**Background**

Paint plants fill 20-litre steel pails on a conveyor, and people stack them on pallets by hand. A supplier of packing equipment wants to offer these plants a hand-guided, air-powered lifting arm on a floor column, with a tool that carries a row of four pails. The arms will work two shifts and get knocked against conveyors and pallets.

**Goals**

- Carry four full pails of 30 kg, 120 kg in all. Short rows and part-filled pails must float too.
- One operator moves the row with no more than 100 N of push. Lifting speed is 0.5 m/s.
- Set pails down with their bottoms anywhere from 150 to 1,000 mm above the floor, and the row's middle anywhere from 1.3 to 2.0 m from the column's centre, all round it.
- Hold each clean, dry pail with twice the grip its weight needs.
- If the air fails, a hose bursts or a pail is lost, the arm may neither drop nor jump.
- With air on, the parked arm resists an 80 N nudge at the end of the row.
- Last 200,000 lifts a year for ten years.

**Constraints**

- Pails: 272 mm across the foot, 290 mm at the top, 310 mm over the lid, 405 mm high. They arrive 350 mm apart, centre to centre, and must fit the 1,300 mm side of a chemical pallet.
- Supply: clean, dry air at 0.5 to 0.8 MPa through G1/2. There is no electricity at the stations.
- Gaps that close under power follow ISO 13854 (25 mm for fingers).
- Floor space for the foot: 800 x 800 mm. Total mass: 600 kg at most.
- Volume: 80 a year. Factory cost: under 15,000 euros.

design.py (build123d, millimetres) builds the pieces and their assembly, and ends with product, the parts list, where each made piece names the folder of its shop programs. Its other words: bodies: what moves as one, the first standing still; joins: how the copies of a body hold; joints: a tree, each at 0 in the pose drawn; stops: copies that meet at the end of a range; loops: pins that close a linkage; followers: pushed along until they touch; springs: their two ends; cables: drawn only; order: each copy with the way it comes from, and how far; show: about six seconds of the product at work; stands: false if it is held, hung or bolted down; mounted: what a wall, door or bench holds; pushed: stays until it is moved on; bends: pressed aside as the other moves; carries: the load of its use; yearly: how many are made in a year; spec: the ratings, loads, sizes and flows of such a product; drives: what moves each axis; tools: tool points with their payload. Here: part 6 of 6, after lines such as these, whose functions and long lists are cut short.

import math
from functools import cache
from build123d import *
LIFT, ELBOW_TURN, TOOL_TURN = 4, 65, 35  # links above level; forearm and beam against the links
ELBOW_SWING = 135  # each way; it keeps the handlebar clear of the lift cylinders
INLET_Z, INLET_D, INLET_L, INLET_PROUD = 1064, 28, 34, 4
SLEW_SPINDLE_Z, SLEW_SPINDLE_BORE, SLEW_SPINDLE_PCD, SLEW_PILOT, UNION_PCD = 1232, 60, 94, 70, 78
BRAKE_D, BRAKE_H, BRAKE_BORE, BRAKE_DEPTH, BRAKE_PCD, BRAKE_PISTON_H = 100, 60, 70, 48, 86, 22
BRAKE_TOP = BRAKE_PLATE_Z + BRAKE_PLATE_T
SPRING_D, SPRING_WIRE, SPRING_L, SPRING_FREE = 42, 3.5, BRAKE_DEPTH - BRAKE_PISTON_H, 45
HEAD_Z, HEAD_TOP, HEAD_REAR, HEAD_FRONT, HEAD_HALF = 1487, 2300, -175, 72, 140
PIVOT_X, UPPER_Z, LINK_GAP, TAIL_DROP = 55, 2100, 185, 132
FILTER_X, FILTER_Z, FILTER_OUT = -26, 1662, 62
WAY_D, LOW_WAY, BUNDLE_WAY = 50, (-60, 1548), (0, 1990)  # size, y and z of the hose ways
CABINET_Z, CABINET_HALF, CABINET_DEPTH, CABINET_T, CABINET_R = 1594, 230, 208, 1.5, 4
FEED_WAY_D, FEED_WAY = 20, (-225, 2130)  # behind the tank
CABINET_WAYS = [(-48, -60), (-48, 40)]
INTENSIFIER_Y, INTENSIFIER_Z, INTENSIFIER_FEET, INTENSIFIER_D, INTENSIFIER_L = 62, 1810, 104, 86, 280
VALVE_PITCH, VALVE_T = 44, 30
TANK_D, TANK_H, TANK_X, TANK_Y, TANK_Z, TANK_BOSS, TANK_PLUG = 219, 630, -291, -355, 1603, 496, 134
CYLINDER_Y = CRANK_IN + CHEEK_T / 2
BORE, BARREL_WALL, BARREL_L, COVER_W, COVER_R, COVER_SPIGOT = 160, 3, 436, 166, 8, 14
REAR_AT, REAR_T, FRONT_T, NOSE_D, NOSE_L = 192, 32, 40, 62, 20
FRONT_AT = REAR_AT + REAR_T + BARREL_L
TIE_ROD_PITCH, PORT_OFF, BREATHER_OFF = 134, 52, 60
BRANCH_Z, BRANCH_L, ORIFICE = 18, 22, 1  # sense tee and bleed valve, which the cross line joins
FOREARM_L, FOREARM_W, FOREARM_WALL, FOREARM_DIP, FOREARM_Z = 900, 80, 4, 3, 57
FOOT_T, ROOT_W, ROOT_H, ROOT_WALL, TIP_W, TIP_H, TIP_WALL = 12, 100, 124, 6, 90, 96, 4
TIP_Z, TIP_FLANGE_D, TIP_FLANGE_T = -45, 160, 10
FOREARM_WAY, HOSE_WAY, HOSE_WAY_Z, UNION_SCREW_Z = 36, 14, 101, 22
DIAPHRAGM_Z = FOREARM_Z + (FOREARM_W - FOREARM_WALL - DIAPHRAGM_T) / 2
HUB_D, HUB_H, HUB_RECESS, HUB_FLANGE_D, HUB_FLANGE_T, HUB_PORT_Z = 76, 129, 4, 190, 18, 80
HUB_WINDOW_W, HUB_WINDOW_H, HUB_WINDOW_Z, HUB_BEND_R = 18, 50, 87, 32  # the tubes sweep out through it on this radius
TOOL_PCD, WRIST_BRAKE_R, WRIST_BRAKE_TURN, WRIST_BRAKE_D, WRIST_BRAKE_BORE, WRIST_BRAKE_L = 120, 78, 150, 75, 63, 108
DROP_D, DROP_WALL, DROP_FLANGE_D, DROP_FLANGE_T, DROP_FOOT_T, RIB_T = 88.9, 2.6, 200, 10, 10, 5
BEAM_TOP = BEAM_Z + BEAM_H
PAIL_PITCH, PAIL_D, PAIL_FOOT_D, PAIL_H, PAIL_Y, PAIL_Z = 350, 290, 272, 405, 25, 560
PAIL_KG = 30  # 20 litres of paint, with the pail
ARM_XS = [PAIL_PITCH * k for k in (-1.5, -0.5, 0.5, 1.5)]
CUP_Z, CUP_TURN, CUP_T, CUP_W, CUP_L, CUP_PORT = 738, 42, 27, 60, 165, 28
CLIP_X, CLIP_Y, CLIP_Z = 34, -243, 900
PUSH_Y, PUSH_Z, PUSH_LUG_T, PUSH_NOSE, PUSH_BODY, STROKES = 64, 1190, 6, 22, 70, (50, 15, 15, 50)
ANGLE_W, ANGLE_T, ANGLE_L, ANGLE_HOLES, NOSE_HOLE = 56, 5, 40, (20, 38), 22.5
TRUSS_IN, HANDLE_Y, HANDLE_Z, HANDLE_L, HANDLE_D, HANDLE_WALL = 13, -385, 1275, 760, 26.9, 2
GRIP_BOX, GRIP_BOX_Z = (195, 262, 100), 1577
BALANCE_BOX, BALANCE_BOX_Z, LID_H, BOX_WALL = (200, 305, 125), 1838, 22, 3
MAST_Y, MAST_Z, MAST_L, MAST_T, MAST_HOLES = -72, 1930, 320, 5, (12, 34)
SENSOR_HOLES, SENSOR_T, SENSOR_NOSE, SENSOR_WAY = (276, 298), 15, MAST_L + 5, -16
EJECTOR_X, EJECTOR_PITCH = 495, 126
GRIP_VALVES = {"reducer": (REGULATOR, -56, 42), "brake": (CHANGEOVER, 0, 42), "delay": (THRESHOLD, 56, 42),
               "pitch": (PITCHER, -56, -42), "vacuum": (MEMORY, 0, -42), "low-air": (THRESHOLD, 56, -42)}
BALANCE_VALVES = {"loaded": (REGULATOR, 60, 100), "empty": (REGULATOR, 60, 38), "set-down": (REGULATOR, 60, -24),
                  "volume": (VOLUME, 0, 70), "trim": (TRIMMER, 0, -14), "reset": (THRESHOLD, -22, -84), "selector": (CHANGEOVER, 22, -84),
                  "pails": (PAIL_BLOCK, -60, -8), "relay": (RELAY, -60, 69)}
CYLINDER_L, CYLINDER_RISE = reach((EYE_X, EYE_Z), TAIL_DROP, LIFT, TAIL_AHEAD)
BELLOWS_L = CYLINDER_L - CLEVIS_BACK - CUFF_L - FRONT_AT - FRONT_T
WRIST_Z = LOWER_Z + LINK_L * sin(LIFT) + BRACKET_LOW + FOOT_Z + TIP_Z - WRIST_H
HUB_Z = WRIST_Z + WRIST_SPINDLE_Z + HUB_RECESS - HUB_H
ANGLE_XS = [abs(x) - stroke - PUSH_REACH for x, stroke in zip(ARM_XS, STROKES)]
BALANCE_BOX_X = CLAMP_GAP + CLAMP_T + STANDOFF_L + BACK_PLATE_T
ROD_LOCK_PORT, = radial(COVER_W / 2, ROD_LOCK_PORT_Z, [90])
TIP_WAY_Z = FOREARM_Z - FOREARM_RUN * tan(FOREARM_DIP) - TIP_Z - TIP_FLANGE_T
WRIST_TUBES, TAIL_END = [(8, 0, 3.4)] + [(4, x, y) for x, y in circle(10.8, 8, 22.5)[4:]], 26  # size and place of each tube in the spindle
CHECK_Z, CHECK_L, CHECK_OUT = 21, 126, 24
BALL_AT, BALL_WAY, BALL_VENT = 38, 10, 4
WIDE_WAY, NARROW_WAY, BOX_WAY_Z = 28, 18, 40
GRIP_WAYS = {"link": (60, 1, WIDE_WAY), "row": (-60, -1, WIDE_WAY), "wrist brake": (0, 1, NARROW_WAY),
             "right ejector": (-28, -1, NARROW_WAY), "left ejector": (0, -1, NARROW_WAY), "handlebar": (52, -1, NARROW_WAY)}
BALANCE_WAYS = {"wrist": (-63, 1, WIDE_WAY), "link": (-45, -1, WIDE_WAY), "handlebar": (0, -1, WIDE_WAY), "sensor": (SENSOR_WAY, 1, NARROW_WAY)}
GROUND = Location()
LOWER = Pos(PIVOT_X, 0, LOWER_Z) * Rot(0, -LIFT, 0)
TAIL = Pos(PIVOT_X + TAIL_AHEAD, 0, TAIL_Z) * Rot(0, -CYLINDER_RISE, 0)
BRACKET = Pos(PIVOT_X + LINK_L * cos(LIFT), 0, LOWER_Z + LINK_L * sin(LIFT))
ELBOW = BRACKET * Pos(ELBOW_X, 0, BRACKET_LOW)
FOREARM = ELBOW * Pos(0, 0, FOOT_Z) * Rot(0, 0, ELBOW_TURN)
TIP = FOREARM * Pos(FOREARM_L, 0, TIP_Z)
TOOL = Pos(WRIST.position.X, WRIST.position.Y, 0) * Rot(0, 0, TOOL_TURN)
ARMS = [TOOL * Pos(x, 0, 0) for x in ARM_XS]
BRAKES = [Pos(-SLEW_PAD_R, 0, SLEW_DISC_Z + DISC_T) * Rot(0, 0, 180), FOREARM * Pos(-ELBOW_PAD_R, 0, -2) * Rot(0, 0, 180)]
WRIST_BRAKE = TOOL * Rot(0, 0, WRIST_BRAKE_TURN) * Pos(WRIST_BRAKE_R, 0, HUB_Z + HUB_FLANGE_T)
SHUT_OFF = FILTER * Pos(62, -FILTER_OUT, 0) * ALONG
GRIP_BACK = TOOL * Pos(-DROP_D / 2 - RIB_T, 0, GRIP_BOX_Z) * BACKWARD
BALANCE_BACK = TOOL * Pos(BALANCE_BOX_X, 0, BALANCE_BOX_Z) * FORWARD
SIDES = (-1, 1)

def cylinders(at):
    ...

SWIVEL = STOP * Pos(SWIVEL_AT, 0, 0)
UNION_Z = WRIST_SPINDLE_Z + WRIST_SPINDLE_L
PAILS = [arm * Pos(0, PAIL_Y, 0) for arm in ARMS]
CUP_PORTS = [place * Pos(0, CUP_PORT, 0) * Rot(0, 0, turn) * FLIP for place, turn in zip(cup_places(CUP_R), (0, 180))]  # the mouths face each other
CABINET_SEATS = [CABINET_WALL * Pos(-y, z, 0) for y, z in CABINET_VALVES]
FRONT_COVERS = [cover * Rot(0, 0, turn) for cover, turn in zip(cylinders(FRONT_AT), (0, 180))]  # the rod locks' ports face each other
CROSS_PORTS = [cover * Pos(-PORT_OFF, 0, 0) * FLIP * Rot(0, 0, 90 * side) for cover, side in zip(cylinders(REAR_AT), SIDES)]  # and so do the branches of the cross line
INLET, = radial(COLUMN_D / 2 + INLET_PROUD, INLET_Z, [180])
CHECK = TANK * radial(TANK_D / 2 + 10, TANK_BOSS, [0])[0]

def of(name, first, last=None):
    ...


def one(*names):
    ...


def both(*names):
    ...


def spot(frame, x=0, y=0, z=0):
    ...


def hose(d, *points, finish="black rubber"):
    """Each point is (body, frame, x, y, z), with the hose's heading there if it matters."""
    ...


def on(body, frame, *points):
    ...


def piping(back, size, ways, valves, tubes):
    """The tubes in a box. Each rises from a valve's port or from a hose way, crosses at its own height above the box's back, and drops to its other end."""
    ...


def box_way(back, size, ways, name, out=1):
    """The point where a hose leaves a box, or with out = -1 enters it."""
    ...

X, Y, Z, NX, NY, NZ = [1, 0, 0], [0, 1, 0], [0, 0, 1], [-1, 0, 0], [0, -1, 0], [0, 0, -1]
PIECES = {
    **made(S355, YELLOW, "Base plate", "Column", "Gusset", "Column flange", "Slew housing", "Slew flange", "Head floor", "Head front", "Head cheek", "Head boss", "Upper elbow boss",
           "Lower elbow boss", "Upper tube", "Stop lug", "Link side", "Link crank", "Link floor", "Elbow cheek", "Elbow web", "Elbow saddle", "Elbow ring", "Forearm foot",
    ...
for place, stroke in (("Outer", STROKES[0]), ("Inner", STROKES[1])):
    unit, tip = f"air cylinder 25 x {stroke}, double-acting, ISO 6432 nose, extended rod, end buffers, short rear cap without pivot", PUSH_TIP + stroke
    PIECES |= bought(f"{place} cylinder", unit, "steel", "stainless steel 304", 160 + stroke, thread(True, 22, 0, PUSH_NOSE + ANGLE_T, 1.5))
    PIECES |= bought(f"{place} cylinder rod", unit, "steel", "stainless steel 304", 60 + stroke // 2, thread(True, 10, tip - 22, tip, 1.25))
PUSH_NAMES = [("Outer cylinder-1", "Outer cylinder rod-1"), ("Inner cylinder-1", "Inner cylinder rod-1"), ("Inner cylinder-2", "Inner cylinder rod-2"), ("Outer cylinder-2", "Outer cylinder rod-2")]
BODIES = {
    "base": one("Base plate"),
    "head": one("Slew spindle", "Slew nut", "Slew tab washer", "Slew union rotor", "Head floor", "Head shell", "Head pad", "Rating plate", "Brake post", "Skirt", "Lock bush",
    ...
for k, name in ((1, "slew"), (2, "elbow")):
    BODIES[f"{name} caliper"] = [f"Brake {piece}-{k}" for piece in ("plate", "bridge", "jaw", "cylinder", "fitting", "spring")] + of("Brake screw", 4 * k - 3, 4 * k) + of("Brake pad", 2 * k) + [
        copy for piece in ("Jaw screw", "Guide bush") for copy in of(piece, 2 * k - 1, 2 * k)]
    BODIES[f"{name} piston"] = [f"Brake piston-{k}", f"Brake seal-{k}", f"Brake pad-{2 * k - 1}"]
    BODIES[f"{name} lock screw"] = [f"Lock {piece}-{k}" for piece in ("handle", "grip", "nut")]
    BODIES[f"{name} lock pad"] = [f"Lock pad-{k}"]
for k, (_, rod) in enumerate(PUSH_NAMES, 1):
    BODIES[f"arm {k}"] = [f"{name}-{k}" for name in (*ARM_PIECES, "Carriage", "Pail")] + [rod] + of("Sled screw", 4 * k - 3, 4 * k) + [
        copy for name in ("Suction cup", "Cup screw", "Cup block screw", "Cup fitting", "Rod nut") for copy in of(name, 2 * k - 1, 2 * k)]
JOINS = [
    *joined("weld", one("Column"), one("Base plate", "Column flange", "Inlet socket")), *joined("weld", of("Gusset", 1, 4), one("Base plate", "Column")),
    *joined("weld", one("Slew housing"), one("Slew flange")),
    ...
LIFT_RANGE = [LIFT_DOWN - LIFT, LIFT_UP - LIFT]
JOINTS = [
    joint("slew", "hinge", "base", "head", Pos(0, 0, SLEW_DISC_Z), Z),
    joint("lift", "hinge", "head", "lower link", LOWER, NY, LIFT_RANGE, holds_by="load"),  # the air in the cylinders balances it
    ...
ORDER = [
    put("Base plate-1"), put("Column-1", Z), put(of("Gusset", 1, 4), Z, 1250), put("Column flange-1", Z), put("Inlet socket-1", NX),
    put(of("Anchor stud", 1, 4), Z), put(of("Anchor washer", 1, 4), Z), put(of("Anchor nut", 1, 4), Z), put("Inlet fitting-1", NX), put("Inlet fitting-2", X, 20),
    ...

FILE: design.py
# Supply: clean, dry air at 0.5 to 0.8 MPa
# Inlet -> rotary union -> venting ball valve -> filter-regulator -> check valve -> intensifier (0.9 MPa) -> tank, which feeds the stop valve, the brake
#   valve and the tool, and gives the 900 l/min of a lift at full speed. For service the lever is locked shut, and the tank's drain empties the rest.
# Lift: stop valve -> booster -> blocking valves -> burst valves -> both cylinders. The booster's throttles hold the balanced tool to 0.5 m/s.
#   A cross line joins the cylinders behind their blocking valves, through 1 mm orifices, so that the one bleed valve lowers on both alike.
# Stop: the run line passes the low-air valve (shut under 0.75 MPa) and the stop thumb valve. It feeds all the buttons and holds the stop valve open,
#   whose air opens the blocking valves and the rod locks and feeds the set-down valve. Without it the buttons are dead, the trapped air carries
#   the load, the rod locks keep the arm from rising if the load is lost (6 kN on each), and the brake valve applies the brakes from the tank.
#   In running, the load-loss valve vents the rod locks while the cylinders hold 0.1 MPa more than the booster's pilot asks.
# Grip: each pail's two cups have an ejector channel of their own, and no self-closing valve, so that vacuum means a pail. From 80% vacuum a channel
#   shows on the handlebar and shifts its pail valve from the empty pressure (0.42 MPa) to the pilot volume's. The relay sends the mean of the four
#   through the selector to the booster, so that a pail which is missing or lost takes its share of the lift with it.
# Balance: gripping lifts nothing, as the reset valve holds the pilot volume at the empty pressure until a channel has vacuum. While UP or DOWN is held,
#   the trim valve fills it from the loaded regulator (0.73 MPa) or lets it back, at 0.06 MPa a second: 60 N a second for each pail. Full pails float at 0.71.
# Release: two buttons in series shift the selector to the set-down regulator (0.33 MPa) while they are held. The set-down valve reads the cylinders
#   themselves, by the sense line, and opens under 0.35 MPa, where not even the empty tool floats. Only after a whole second of that does the delay
#   valve pass the buttons on to the vacuum valve and the blow-off.
# Row: it closes only while two buttons in series are held, and opens while one is. The reducer gives its cylinders 0.18 MPa (74 N closing),
#   and the pitch valve's throttles 50 mm/s.
# Buttons, from the middle outward: grip, down, close and release for the left hand; open, up, close and release for the right.
# Brakes: the brake thumb valve shifts the wrist brake's valve in the grip box, and the brake valve -> slew brake and elbow brake. They only hold
#   the arm still; without air it is parked by the two hand locks.
# Row sensor -> indicators on the button boxes: they show that the row lies within 20 degrees of its carrying position under the forearm.
# Five passages cross the wrist: the tool's supply, the set-down signal, the run line, and the pilots for booster and brake valve.
# The hoses to the wrist, between the boxes, to the handlebar and to the ejectors hold several cores in a spiral wrap, drawn as one,
# and the Y-pieces where tubes share a port, and the push-in fittings in the cabinet and at the cups, are left off
GRIP_TUBES = [  # size, from, to, and the height at which it crosses
    (8, "link", "vacuum.in", 90), (6, "vacuum.in", "brake.on", 75), (6, "brake.on", "low-air.in", 65), (6, "low-air.in", "reducer.in", 65),  # supply
    (4, "reducer.in", "low-air.pilot", 75), (4, "low-air.out", "handlebar", 70), (4, "handlebar", "brake.pilot", 70), (6, "brake.out", "wrist brake", 90),  # run line and brake
    (4, "handlebar", "vacuum.set", 70), (6, "vacuum.out", "left ejector", 80), (6, "vacuum.out", "right ejector", 80),  # grip
    (4, "left ejector", "link", 75), (4, "right ejector", "link", 85),  # twin tubes with the four vacuum signals
    (4, "handlebar", "delay.in", 70), (4, "link", "delay.pilot", 70), (4, "delay.out", "vacuum.reset", 60),  # release
    (4, "delay.out", "left ejector", 75), (4, "vacuum.reset", "right ejector", 75),  # blow-off
    (6, "reducer.out", "pitch.in", 65), (4, "handlebar", "pitch.close", 70), (4, "handlebar", "pitch.open", 70), (6, "pitch.rod", "row", 80), (6, "pitch.cap", "row", 80)]
BALANCE_TUBES = [
    (8, "wrist", "link", 90), (4, "wrist", "link", 100), (4, "handlebar", "wrist", 85), (4, "handlebar", "wrist", 95), (4, "sensor", "handlebar", 85),  # these pass straight through
    (4, "wrist", "relay.in", 70), (4, "relay.in", "loaded.in", 70), (4, "loaded.in", "empty.in", 60), (4, "empty.in", "set-down.in", 60),  # supply
    (4, "loaded.out", "trim.high", 60), (4, "empty.out", "trim.low", 60), (4, "handlebar", "trim.up", 70), (4, "handlebar", "trim.down", 70), (4, "trim.out", "volume.in", 65),
    (4, "empty.out", "reset.in", 80), (4, "pails.any", "reset.pilot", 60), (4, "reset.out", "trim.out", 65), (4, "reset.in", "pails.off", 60), (4, "volume.out", "pails.on", 80),
    *[(4, way_in, f"pails.vac{k}", height) for way_in, height in (("link", 75), ("handlebar", 70)) for k in range(1, 5)],
    *[(4, f"pails.out{5 - k}", f"relay.in{k}", height) for k, height in enumerate((65, 75, 70, 60), 1)],
    (4, "relay.out", "selector.off", 70), (4, "set-down.out", "selector.on", 70), (4, "handlebar", "selector.pilot", 85), (4, "selector.out", "wrist", 75)]
GRIP, BALANCE = (GRIP_BACK, GRIP_BOX, GRIP_WAYS), (BALANCE_BACK, BALANCE_BOX, BALANCE_WAYS)
BRAKE_PORT_Z = BRAKE_TOP + BRAKE_H + 16
CABINET_X, WAY_X = HEAD_REAR - CABINET_T - VALVE_T / 2, HEAD_REAR + CABINET_WAYS[0][0]
INTENSIFIER_X = HEAD_REAR - CABINET_T - INTENSIFIER_D - 8
TANK_TEE, PILOT_TEE, BUNDLE_FORK = (WAY_X, -60, 2255), (-270, -30, 2040), (-280, 45, 2064)
SET_DOWN, LOAD_LOSS = CABINET_SEATS[3:5]
GRIP_X, GRIP_LOW = -DROP_D / 2 - RIB_T - BOX_WAY_Z, GRIP_BOX_Z - GRIP_BOX[1] / 2
HOSES = [
    hose(12, ("base", INLET, 0, 0, 24, Z), *on("base", GROUND, (-260, 0, 1010), (-385, 10, 820), (-430, 40, 570), (-415, 160, 290), (-400, 340, 90), (-500, 410, 14), (-700, 330, 7))),
    hose(12, ("base", INLET, 0, 0, -INLET_L - 24, NZ),  # with a loop in the column, so that it is plugged in before the slew unit is lowered
         *on("base", GROUND, (10, -40, 1000, NZ), (20, -60, 800, NZ), (20, 0, 740, Y), (20, 60, 800, Z), (0, 0, SLEW_SPINDLE_Z - 70, Z))),
    hose(12, *on("head", GROUND, (0, 0, SLEW_SPINDLE_Z, Z), (0, 0, 1505, Z), (30, -55, 1630), (140, -90, FILTER_Z, X), (196, -146, FILTER_Z - 6, NY)), ("head", SHUT_OFF, 0, 0, 100, NZ)),
    hose(12, *on("head", GROUND, (FILTER_X - 88, -HEAD_HALF - FILTER_OUT - 14, FILTER_Z + 22, Z), (-140, -290, 1790), (-165, -348, 1880)), ("head", CHECK, CHECK_L, 0, CHECK_Z, NX)),
    hose(12, ("head", CHECK, 0, CHECK_OUT, CHECK_Z, Y),  # check valve -> intensifier -> tank and stop valve
         *on("head", GROUND, (FEED_WAY[0], -CABINET_HALF, FEED_WAY[1], Y), (-310, -130, 2030), (-335, -90, 1870), (-330, -18, INTENSIFIER_Z - 20, Y), (INTENSIFIER_X, 40, INTENSIFIER_Z - 20, X))),
    hose(12, *on("head", GROUND, (INTENSIFIER_X, 84, INTENSIFIER_Z - 20, NX), (-335, 84, 1855, Z), (-335, 60, 2140), (-290, -10, 2245), (*TANK_TEE, [1, -1, 0]))),
    hose(12, *on("head", GROUND, (TANK_X + 26, TANK_Y, TANK_Z + TANK_H + 120, X), (-180, -290, 2362), (-190, -140, 2368), (WAY_X, -60, HEAD_TOP, NZ), (*TANK_TEE, NZ), (CABINET_X, -55, 2185, NZ))),
    hose(12, *on("head", GROUND, (CABINET_X, -55, 2075, NZ), (CABINET_X, -55, 1850, NZ))),
    hose(8, *on("head", GROUND, (CABINET_X, -32.5, 2165, Y), (CABINET_X, 62.5, 2165, Y))),
    hose(8, *on("head", GROUND, (CABINET_X, -32.5, 2130, Y), (CABINET_X, 62.5, 2130, Y))),
    hose(4, *on("head", GROUND, (*BUNDLE_FORK, Z), (-255, -40, 2160), (CABINET_X - 15, -55, 2170, X))),  # run line -> stop valve
    hose(4, *on("head", GROUND, (*BUNDLE_FORK, Z), (-280, 10, 2095, NY), (*PILOT_TEE, NZ), (CABINET_X - 6, -30, 1850, NZ))),  # the booster's pilot
    hose(4, ("head", GROUND, CABINET_X, -77.5, 2100, NY), ("head", SET_DOWN, 0, 28, VALVE_T / 2, NY)),  # stop valve -> set-down valve -> wrist
    hose(4, ("head", SET_DOWN, 0, 9, VALVE_T, Z), *on("head", GROUND, (-275, -65, 2065), (-290, 5, 2110, Y), (*BUNDLE_FORK, NZ))),
    hose(6, ("barrels", CROSS_PORTS[0], BRANCH_L, 0, BRANCH_Z, X), ("barrels", TAIL, REAR_AT - 2 * BRANCH_Z, 0, PORT_OFF, Y), ("barrels", CROSS_PORTS[1], BRANCH_L, 0, BRANCH_Z, NX)),  # cross line
    hose(6, ("barrels", CROSS_PORTS[0], 0, 0, 28, Z), ("barrels", TAIL, 50, -90, PORT_OFF - 6),  # sense line
         *on("head", GROUND, (-60, -30, 1880), (-150, 0, 1975, NX), (-205, 0, 1975, NX), (-255, -60, 1975, NY)), ("head", SET_DOWN, 0, -9, VALVE_T, NZ)),
    hose(6, *on("head", GROUND, (CABINET_X - 15, -65, 2090, NX), (-290, -115, 2000, NZ)), ("head", LOAD_LOSS, 13, 12, VALVE_T, NZ)),  # stop valve, sense line and pilot -> load-loss valve
    hose(4, ("head", SET_DOWN, 0, -9, VALVE_T, Z), ("head", GROUND, -245, -108, 1940, NZ), ("head", LOAD_LOSS, -13, 12, VALVE_T, NZ)),
    hose(4, *on("head", GROUND, (*PILOT_TEE, NZ), (-300, -85, 1910)), ("head", LOAD_LOSS, 13, -12, VALVE_T, NZ)),
    *[hose(6, ("head", LOAD_LOSS, -13, -12, VALVE_T, Z),  # load-loss valve -> rod locks
           *on("head", GROUND, (-268, -50 + 9 * side, 1925), (-205, 10 * side, 1981, X), (-150, 10 * side, 1981, X), (-55, 14 * side, 1880)),
           *on("barrels", TAIL, (50, 14 * side, 40), (REAR_AT + REAR_T, 14 * side, 0, X)), ("barrels", cover * ROD_LOCK_PORT, 22, 0, 16, NX)) for side, cover in zip(SIDES, FRONT_COVERS)],
    *[hose(4, *on("head", GROUND, (CABINET_X + 6 * side, -71, 2075, NZ), (WAY_X - 6 * side, -86, 1900, NZ), (WAY_X - 6 * side, -84, 1740, NZ), (WAY_X - 10, -60 + 3 * side, CABINET_Z, NZ),
                  (HEAD_REAR, -60 + 3 * side, LOW_WAY[1] - 10, X), (-50, side * 45, 1630), (60, side * 55, 1738, X)),
           ("barrels", TAIL, REAR_AT - 30, side * (CYLINDER_Y - 19), -PORT_OFF, [0, side, 0])) for side in SIDES],
    *[hose(12, *on("head", GROUND, (CABINET_X, -60 + 8 * side, 1750, NZ), (WAY_X, -60 + 8 * side, CABINET_Z, NZ), (HEAD_REAR, -60 + 8 * side, LOW_WAY[1], X), (-70, side * 80, 1640),
                   (50, side * CYLINDER_Y, 1738, X)), ("barrels", TAIL, REAR_AT - 66, side * CYLINDER_Y, -PORT_OFF, X)) for side in SIDES],
    hose(18, *on("head", GROUND, (CABINET_X - 15, 85, 2130, NX), (*BUNDLE_FORK, NZ), (-205, 0, 1998, X), (-120, 0, 1998, X), (PIVOT_X, 0, 1982)),
         *on("lower link", LOWER, (300, 0, 42, X), (1000, 0, 42, X)), ("elbow bracket", BRACKET, -20, 0, 46), *on("elbow bracket", ELBOW, (-82, 0, -84, X), (-21, 0, -63), (0, 0, -10, Z)),
         *on("forearm", FOREARM, (0, 0, -6, Z), (62, 0, FOREARM_Z - 1, X), (800, 0, 17)), ("forearm", TIP, -22, 0, TIP_FLANGE_T + TIP_WAY_Z - 1, X)),
    hose(6, *on("head", GROUND, (CABINET_X, 96, 2075, NZ), (-290, 110, 1950), (-345, 112, 1800, NZ), (-320, 80, 1660), (WAY_X - 12, 40, CABINET_Z, NZ), (-236, 56, 1550)),
         ("slew caliper", BRAKES[0], 0, -22, BRAKE_PORT_Z, Y)),
    hose(6, ("elbow caliper", BRAKES[1], 0, -22, BRAKE_PORT_Z, NY),
         *on("forearm", FOREARM, (-108, 50, 108, X), (-82, 24, 111, NY), *[(x, 0, FOOT_T + HOSE_WAY_Z, X) for x in (-ROOT_W / 2 - 8, -24)], (2, 0, DIAPHRAGM_Z, [1, 0, -3]), (24, 0, 50))),
    *[hose(d, *on("tool", TOOL, (x, y, WRIST_Z + UNION_Z - TAIL_END, NZ), (x, y, HUB_Z + HUB_PORT_Z + HUB_BEND_R, NZ),
                  (x, -HUB_BEND_R, HUB_Z + HUB_PORT_Z - y, NY), (x, -HUB_D / 2 - 2, HUB_Z + HUB_PORT_Z - y, NY))) for d, x, y in WRIST_TUBES],

    hose(20, *on("tool", TOOL, (0, -HUB_D / 2 - 2, HUB_Z + HUB_PORT_Z, NY), (0, -56, HUB_Z + HUB_PORT_Z, NY), (62, -118, 2060, [8, 0, -1]), (124, -88, 2034)), box_way(*BALANCE, "wrist", -1)),
    hose(5, *on("tool", TOOL, (BALANCE_BOX_X - 14, MAST_Y, MAST_Z + SENSOR_HOLES[0] - 11, NZ), (92, -48, 2110)), box_way(*BALANCE, "sensor", -1)),
    hose(18, box_way(*BALANCE, "link"), *on("tool", TOOL, (94, -76, 1630, [-5, -3, 0]), (30, -112, 1698, [-1, 0, 4]), (-36, -92, 1766, [-2, 1, 0])), box_way(*GRIP, "link", -1)),
    hose(6, ("tool", WRIST_BRAKE * Rot(0, 0, 60), WRIST_BRAKE_D / 2, 0, 66, X), *on("tool", TOOL, (-128, -8, 2050), (-108, -50, 2028), (-84, -72, 1985, NZ), (-87, -36, 1850)), box_way(*GRIP, "wrist brake", -1)),
    *piping(*BALANCE, BALANCE_VALVES, BALANCE_TUBES), *piping(*GRIP, GRIP_VALVES, GRIP_TUBES),
    *[hose(6, *on("tool", TOOL, (side * 165, HANDLE_Y + 32, HANDLE_Z + 10, Y), (side * 195, HANDLE_Y + 62, HANDLE_Z + 10, [side, 0, 0]), (side * 225, HANDLE_Y + 32, HANDLE_Z + 10, NY))) for side in SIDES],
    hose(16, *on("tool", TOOL, (-62, HANDLE_Y + 32, HANDLE_Z + 18, Y), (0, HANDLE_Y + 100, HANDLE_Z + 29, X), (62, HANDLE_Y + 32, HANDLE_Z + 18, NY))),  # from hand to hand, through the truss
    hose(20, box_way(*BALANCE, "handlebar"), *on("tool", TOOL, (95, 22, 1560), (66, -12, 1450), (60, -110, 1370), (85, -250, 1320), (100, HANDLE_Y + 32, HANDLE_Z + 10, NY))),
    hose(12, box_way(*GRIP, "handlebar"), *on("tool", TOOL, (-88, -110, 1340), (-95, -240, 1292), (-100, HANDLE_Y + 32, HANDLE_Z + 10, NY))),
    hose(12, box_way(*GRIP, "left ejector"), *on("tool", TOOL, (-165, 10, 1315, NX), (-265, 10, 1356, NX), (54 - EJECTOR_X, 0, BEAM_TOP + 60, NX))),
    hose(12, box_way(*GRIP, "right ejector"), *on("tool", TOOL, (-20, 85, 1340, X), (265, 20, 1345), (EJECTOR_X - 54, 0, BEAM_TOP + 60, X))),
]
for side, inner, outer in ((-1, 1, 0), (1, 2, 3)):  # a hose to each end of the inner cylinder, and on to the outer one
    for end in SIDES:
        near, far = [side * (ANGLE_XS[k] - ANGLE_T - 10 - (STROKES[k] + PUSH_BODY - 20) * (end < 0)) for k in (inner, outer)]
        x, y, over = GRIP_X + 3.5 * end, 3.5 * side - GRIP_WAYS["row"][0], PUSH_Y + 4 * end
        HOSES += [hose(6, *on("tool", TOOL, (x, y, GRIP_LOW + BOX_WALL, NZ), (near - 25, 140, 1300), (near, 112, 1205), (near, PUSH_Y + 15, PUSH_Z, NY))),
                  hose(6, *on("tool", TOOL, (near, PUSH_Y, PUSH_Z + 15, Z), (near + side * 50, over, 1238 - 4 * end), (far - side * 50, over, 1238 + 4 * end), (far, PUSH_Y, PUSH_Z + 15, NZ)))]
for k, (arm, x) in enumerate(zip(ARMS, ARM_XS), 1):
    near, far = [PAILS[k - 1] * Pos(0, 0, CUP_Z) * port for port in CUP_PORTS]
    port = math.copysign(EJECTOR_X + (22 if abs(x) > PAIL_PITCH else -22), x)
    HOSES += [hose(10, ("tool", TOOL, port, -15, BEAM_TOP + 60, NY),
                   *on(f"arm {k}", arm, (46, -85, 1215), (34, -205, 1125), (CLIP_X, -248, 1020), (CLIP_X, CLIP_Y, CLIP_Z + 10, NZ), (CLIP_X, CLIP_Y, CLIP_Z - 10, NZ), (70, -232, 780), (140, -175, 716)),
                   (f"arm {k}", far, 0, 0, 24, NZ)),
              hose(8, (f"arm {k}", near, 22, 0, 16, X), (f"arm {k}", arm, 0, -168, CUP_Z - CUP_PORT, X), (f"arm {k}", far, 22, 0, 16, NX))]

RATED, PEAK, REDUCED = 0.8, 0.9, 0.18  # MPa: what the tank gives through the valves, at rest, and through the row's reducer
force = lambda bore, mpa: round(math.pi * bore ** 2 / 4 * mpa)

product = {
    "name": "Column-mounted pneumatic manipulator with four-pail tool",
    "yearly": 80,
    "pieces": PIECES,
    "bodies": BODIES,
    "joins": JOINS,
    "joints": JOINTS,
    "loops": [{"between": ["upper link", "elbow bracket"], "at": spot(BRACKET, z=LINK_GAP), "axis": NY},
              {"between": ["rods", "lower link"], "at": spot(TAIL, CYLINDER_L), "axis": NY},
              {"between": ["stop swivel", "upper link"], "at": spot(SWIVEL), "axis": NY}],
    "stops": [{"joint": "lift", "at": at, "between": ["Stop slider-1", buffer]} for at, buffer in zip(LIFT_RANGE, ("Stop buffer-2", "Stop buffer-1"))]
    + [{"joint": "elbow", "at": side * ELBOW_SWING - ELBOW_TURN, "between": [bumper, "Elbow stop-1"]} for side, bumper in zip(SIDES, both("Bumper"))],
    "followers": [{"joint": f"{name} lock pad", "between": [f"Lock pad-{k}", f"Lock handle-{k}"], "pushed": True} for k, name in ((1, "slew"), (2, "elbow"))],
    "bends": [["Sensor whisker-1", "Forearm tube-1"]],
    "springs": [{"copy": f"Brake spring-{k}", "from": [parent, spot(brake, z=BRAKE_TOP)], "to": [child, spot(brake, z=BRAKE_TOP + SPRING_L)]}
                for k, brake, parent, child in zip((1, 2), BRAKES, ("slew caliper", "elbow caliper"), ("slew piston", "elbow piston"))]
    # The bellows only fold and stretch with the rods; they push with next to nothing
    + [{"copy": copy, "from": ["barrels", spot(nose)], "to": ["rods", spot(nose, z=BELLOWS_L)]} for copy, nose in zip(both("Bellows"), cylinders(FRONT_AT + FRONT_T))],
    "drives": [
        # both cylinders with their rod locks; they lift the links at 22 degrees a second
        {"joint": "stroke", "by": ["Barrel-1", "Piston-1"], "rated": 2 * force(BORE, RATED), "peak": 2 * force(BORE, PEAK), "speed": 50, "brake": True},
        *[{"joint": f"pitch {k}", "by": list(names), "rated": force(25, REDUCED) - force(10, REDUCED), "peak": force(25, REDUCED) - force(10, REDUCED), "speed": 50}  # pulling
          for k, names in enumerate(PUSH_NAMES, 1)],
        *[{"joint": f"{name} brake", "by": [f"Brake cylinder-{k}", f"Brake piston-{k}"], "rated": force(BRAKE_BORE, RATED), "peak": force(BRAKE_BORE, PEAK), "speed": 10} for k, name in ((1, "slew"), (2, "elbow"))],
        {"joint": "wrist brake", "by": one("Wrist brake case", "Wrist brake rod"), "rated": force(WRIST_BRAKE_BORE, RATED), "peak": force(WRIST_BRAKE_BORE, PEAK), "speed": 10}],
    "tools": [{"on": "Beam-1", "at": spot(TOOL, 0, PAIL_Y, PAIL_Z + PAIL_H / 2), "payload_kg": len(ARMS) * PAIL_KG}],
    "carries": [{"on": of("Cup bar", 1, 4), "newtons": round(9.81 * len(ARMS) * PAIL_KG)}],
    "cables": HOSES,
    "order": ORDER,
    "show": [{"move": {"lift": -16}, "seconds": 1}, {"move": {"lift": 22, "elbow": -60, "wrist": 45}, "seconds": 1.5},
             {"move": {"slew": -75, "wrist": 120, **{f"pitch {k}": stroke for k, stroke in enumerate(STROKES, 1)}}, "seconds": 1.5},
             {"move": {"lift": -16, "elbow": -110}, "seconds": 1.2},
             {"move": {"slew": 0, "lift": 0, "elbow": 0, "wrist": 0, **{f"pitch {k}": 0 for k in range(1, 5)}}, "seconds": 1.8}],
    "stands": False,
    "mounted": one("Base plate") + of("Anchor stud", 1, 4),
    "spec": {
        "grams": 430000,
        "mates": [["Inlet socket-1", "G1/2"], ["Tool hub-1", f"PCD {TOOL_PCD}"]],
        "flows": [{"of": "air", "bar": 8, "in": spot(SHUT_OFF, z=96), "out": spot(SHUT_OFF, z=-7), "open": {"shut-off": 0}, "shut": {"shut-off": 90}, "bore": 8},
                  {"of": "air", "bar": 8, "in": spot(SHUT_OFF, z=-7), "out": spot(SHUT_OFF, 0, 14, BALL_AT), "open": {"shut-off": 90}, "shut": {"shut-off": 0}, "bore": 3},
                  *[{"of": "air", "bar": 9, "in": spot(cover, PORT_OFF, 0, -62), "out": spot(cover, 0, 0, REAR_T + COVER_SPIGOT + 10), "bore": 10} for cover in cylinders(REAR_AT)],
                  {"of": "air", "bar": 8, "in": spot(INLET, z=20), "out": spot(INLET, z=-INLET_L - 20), "bore": 8}]},
}
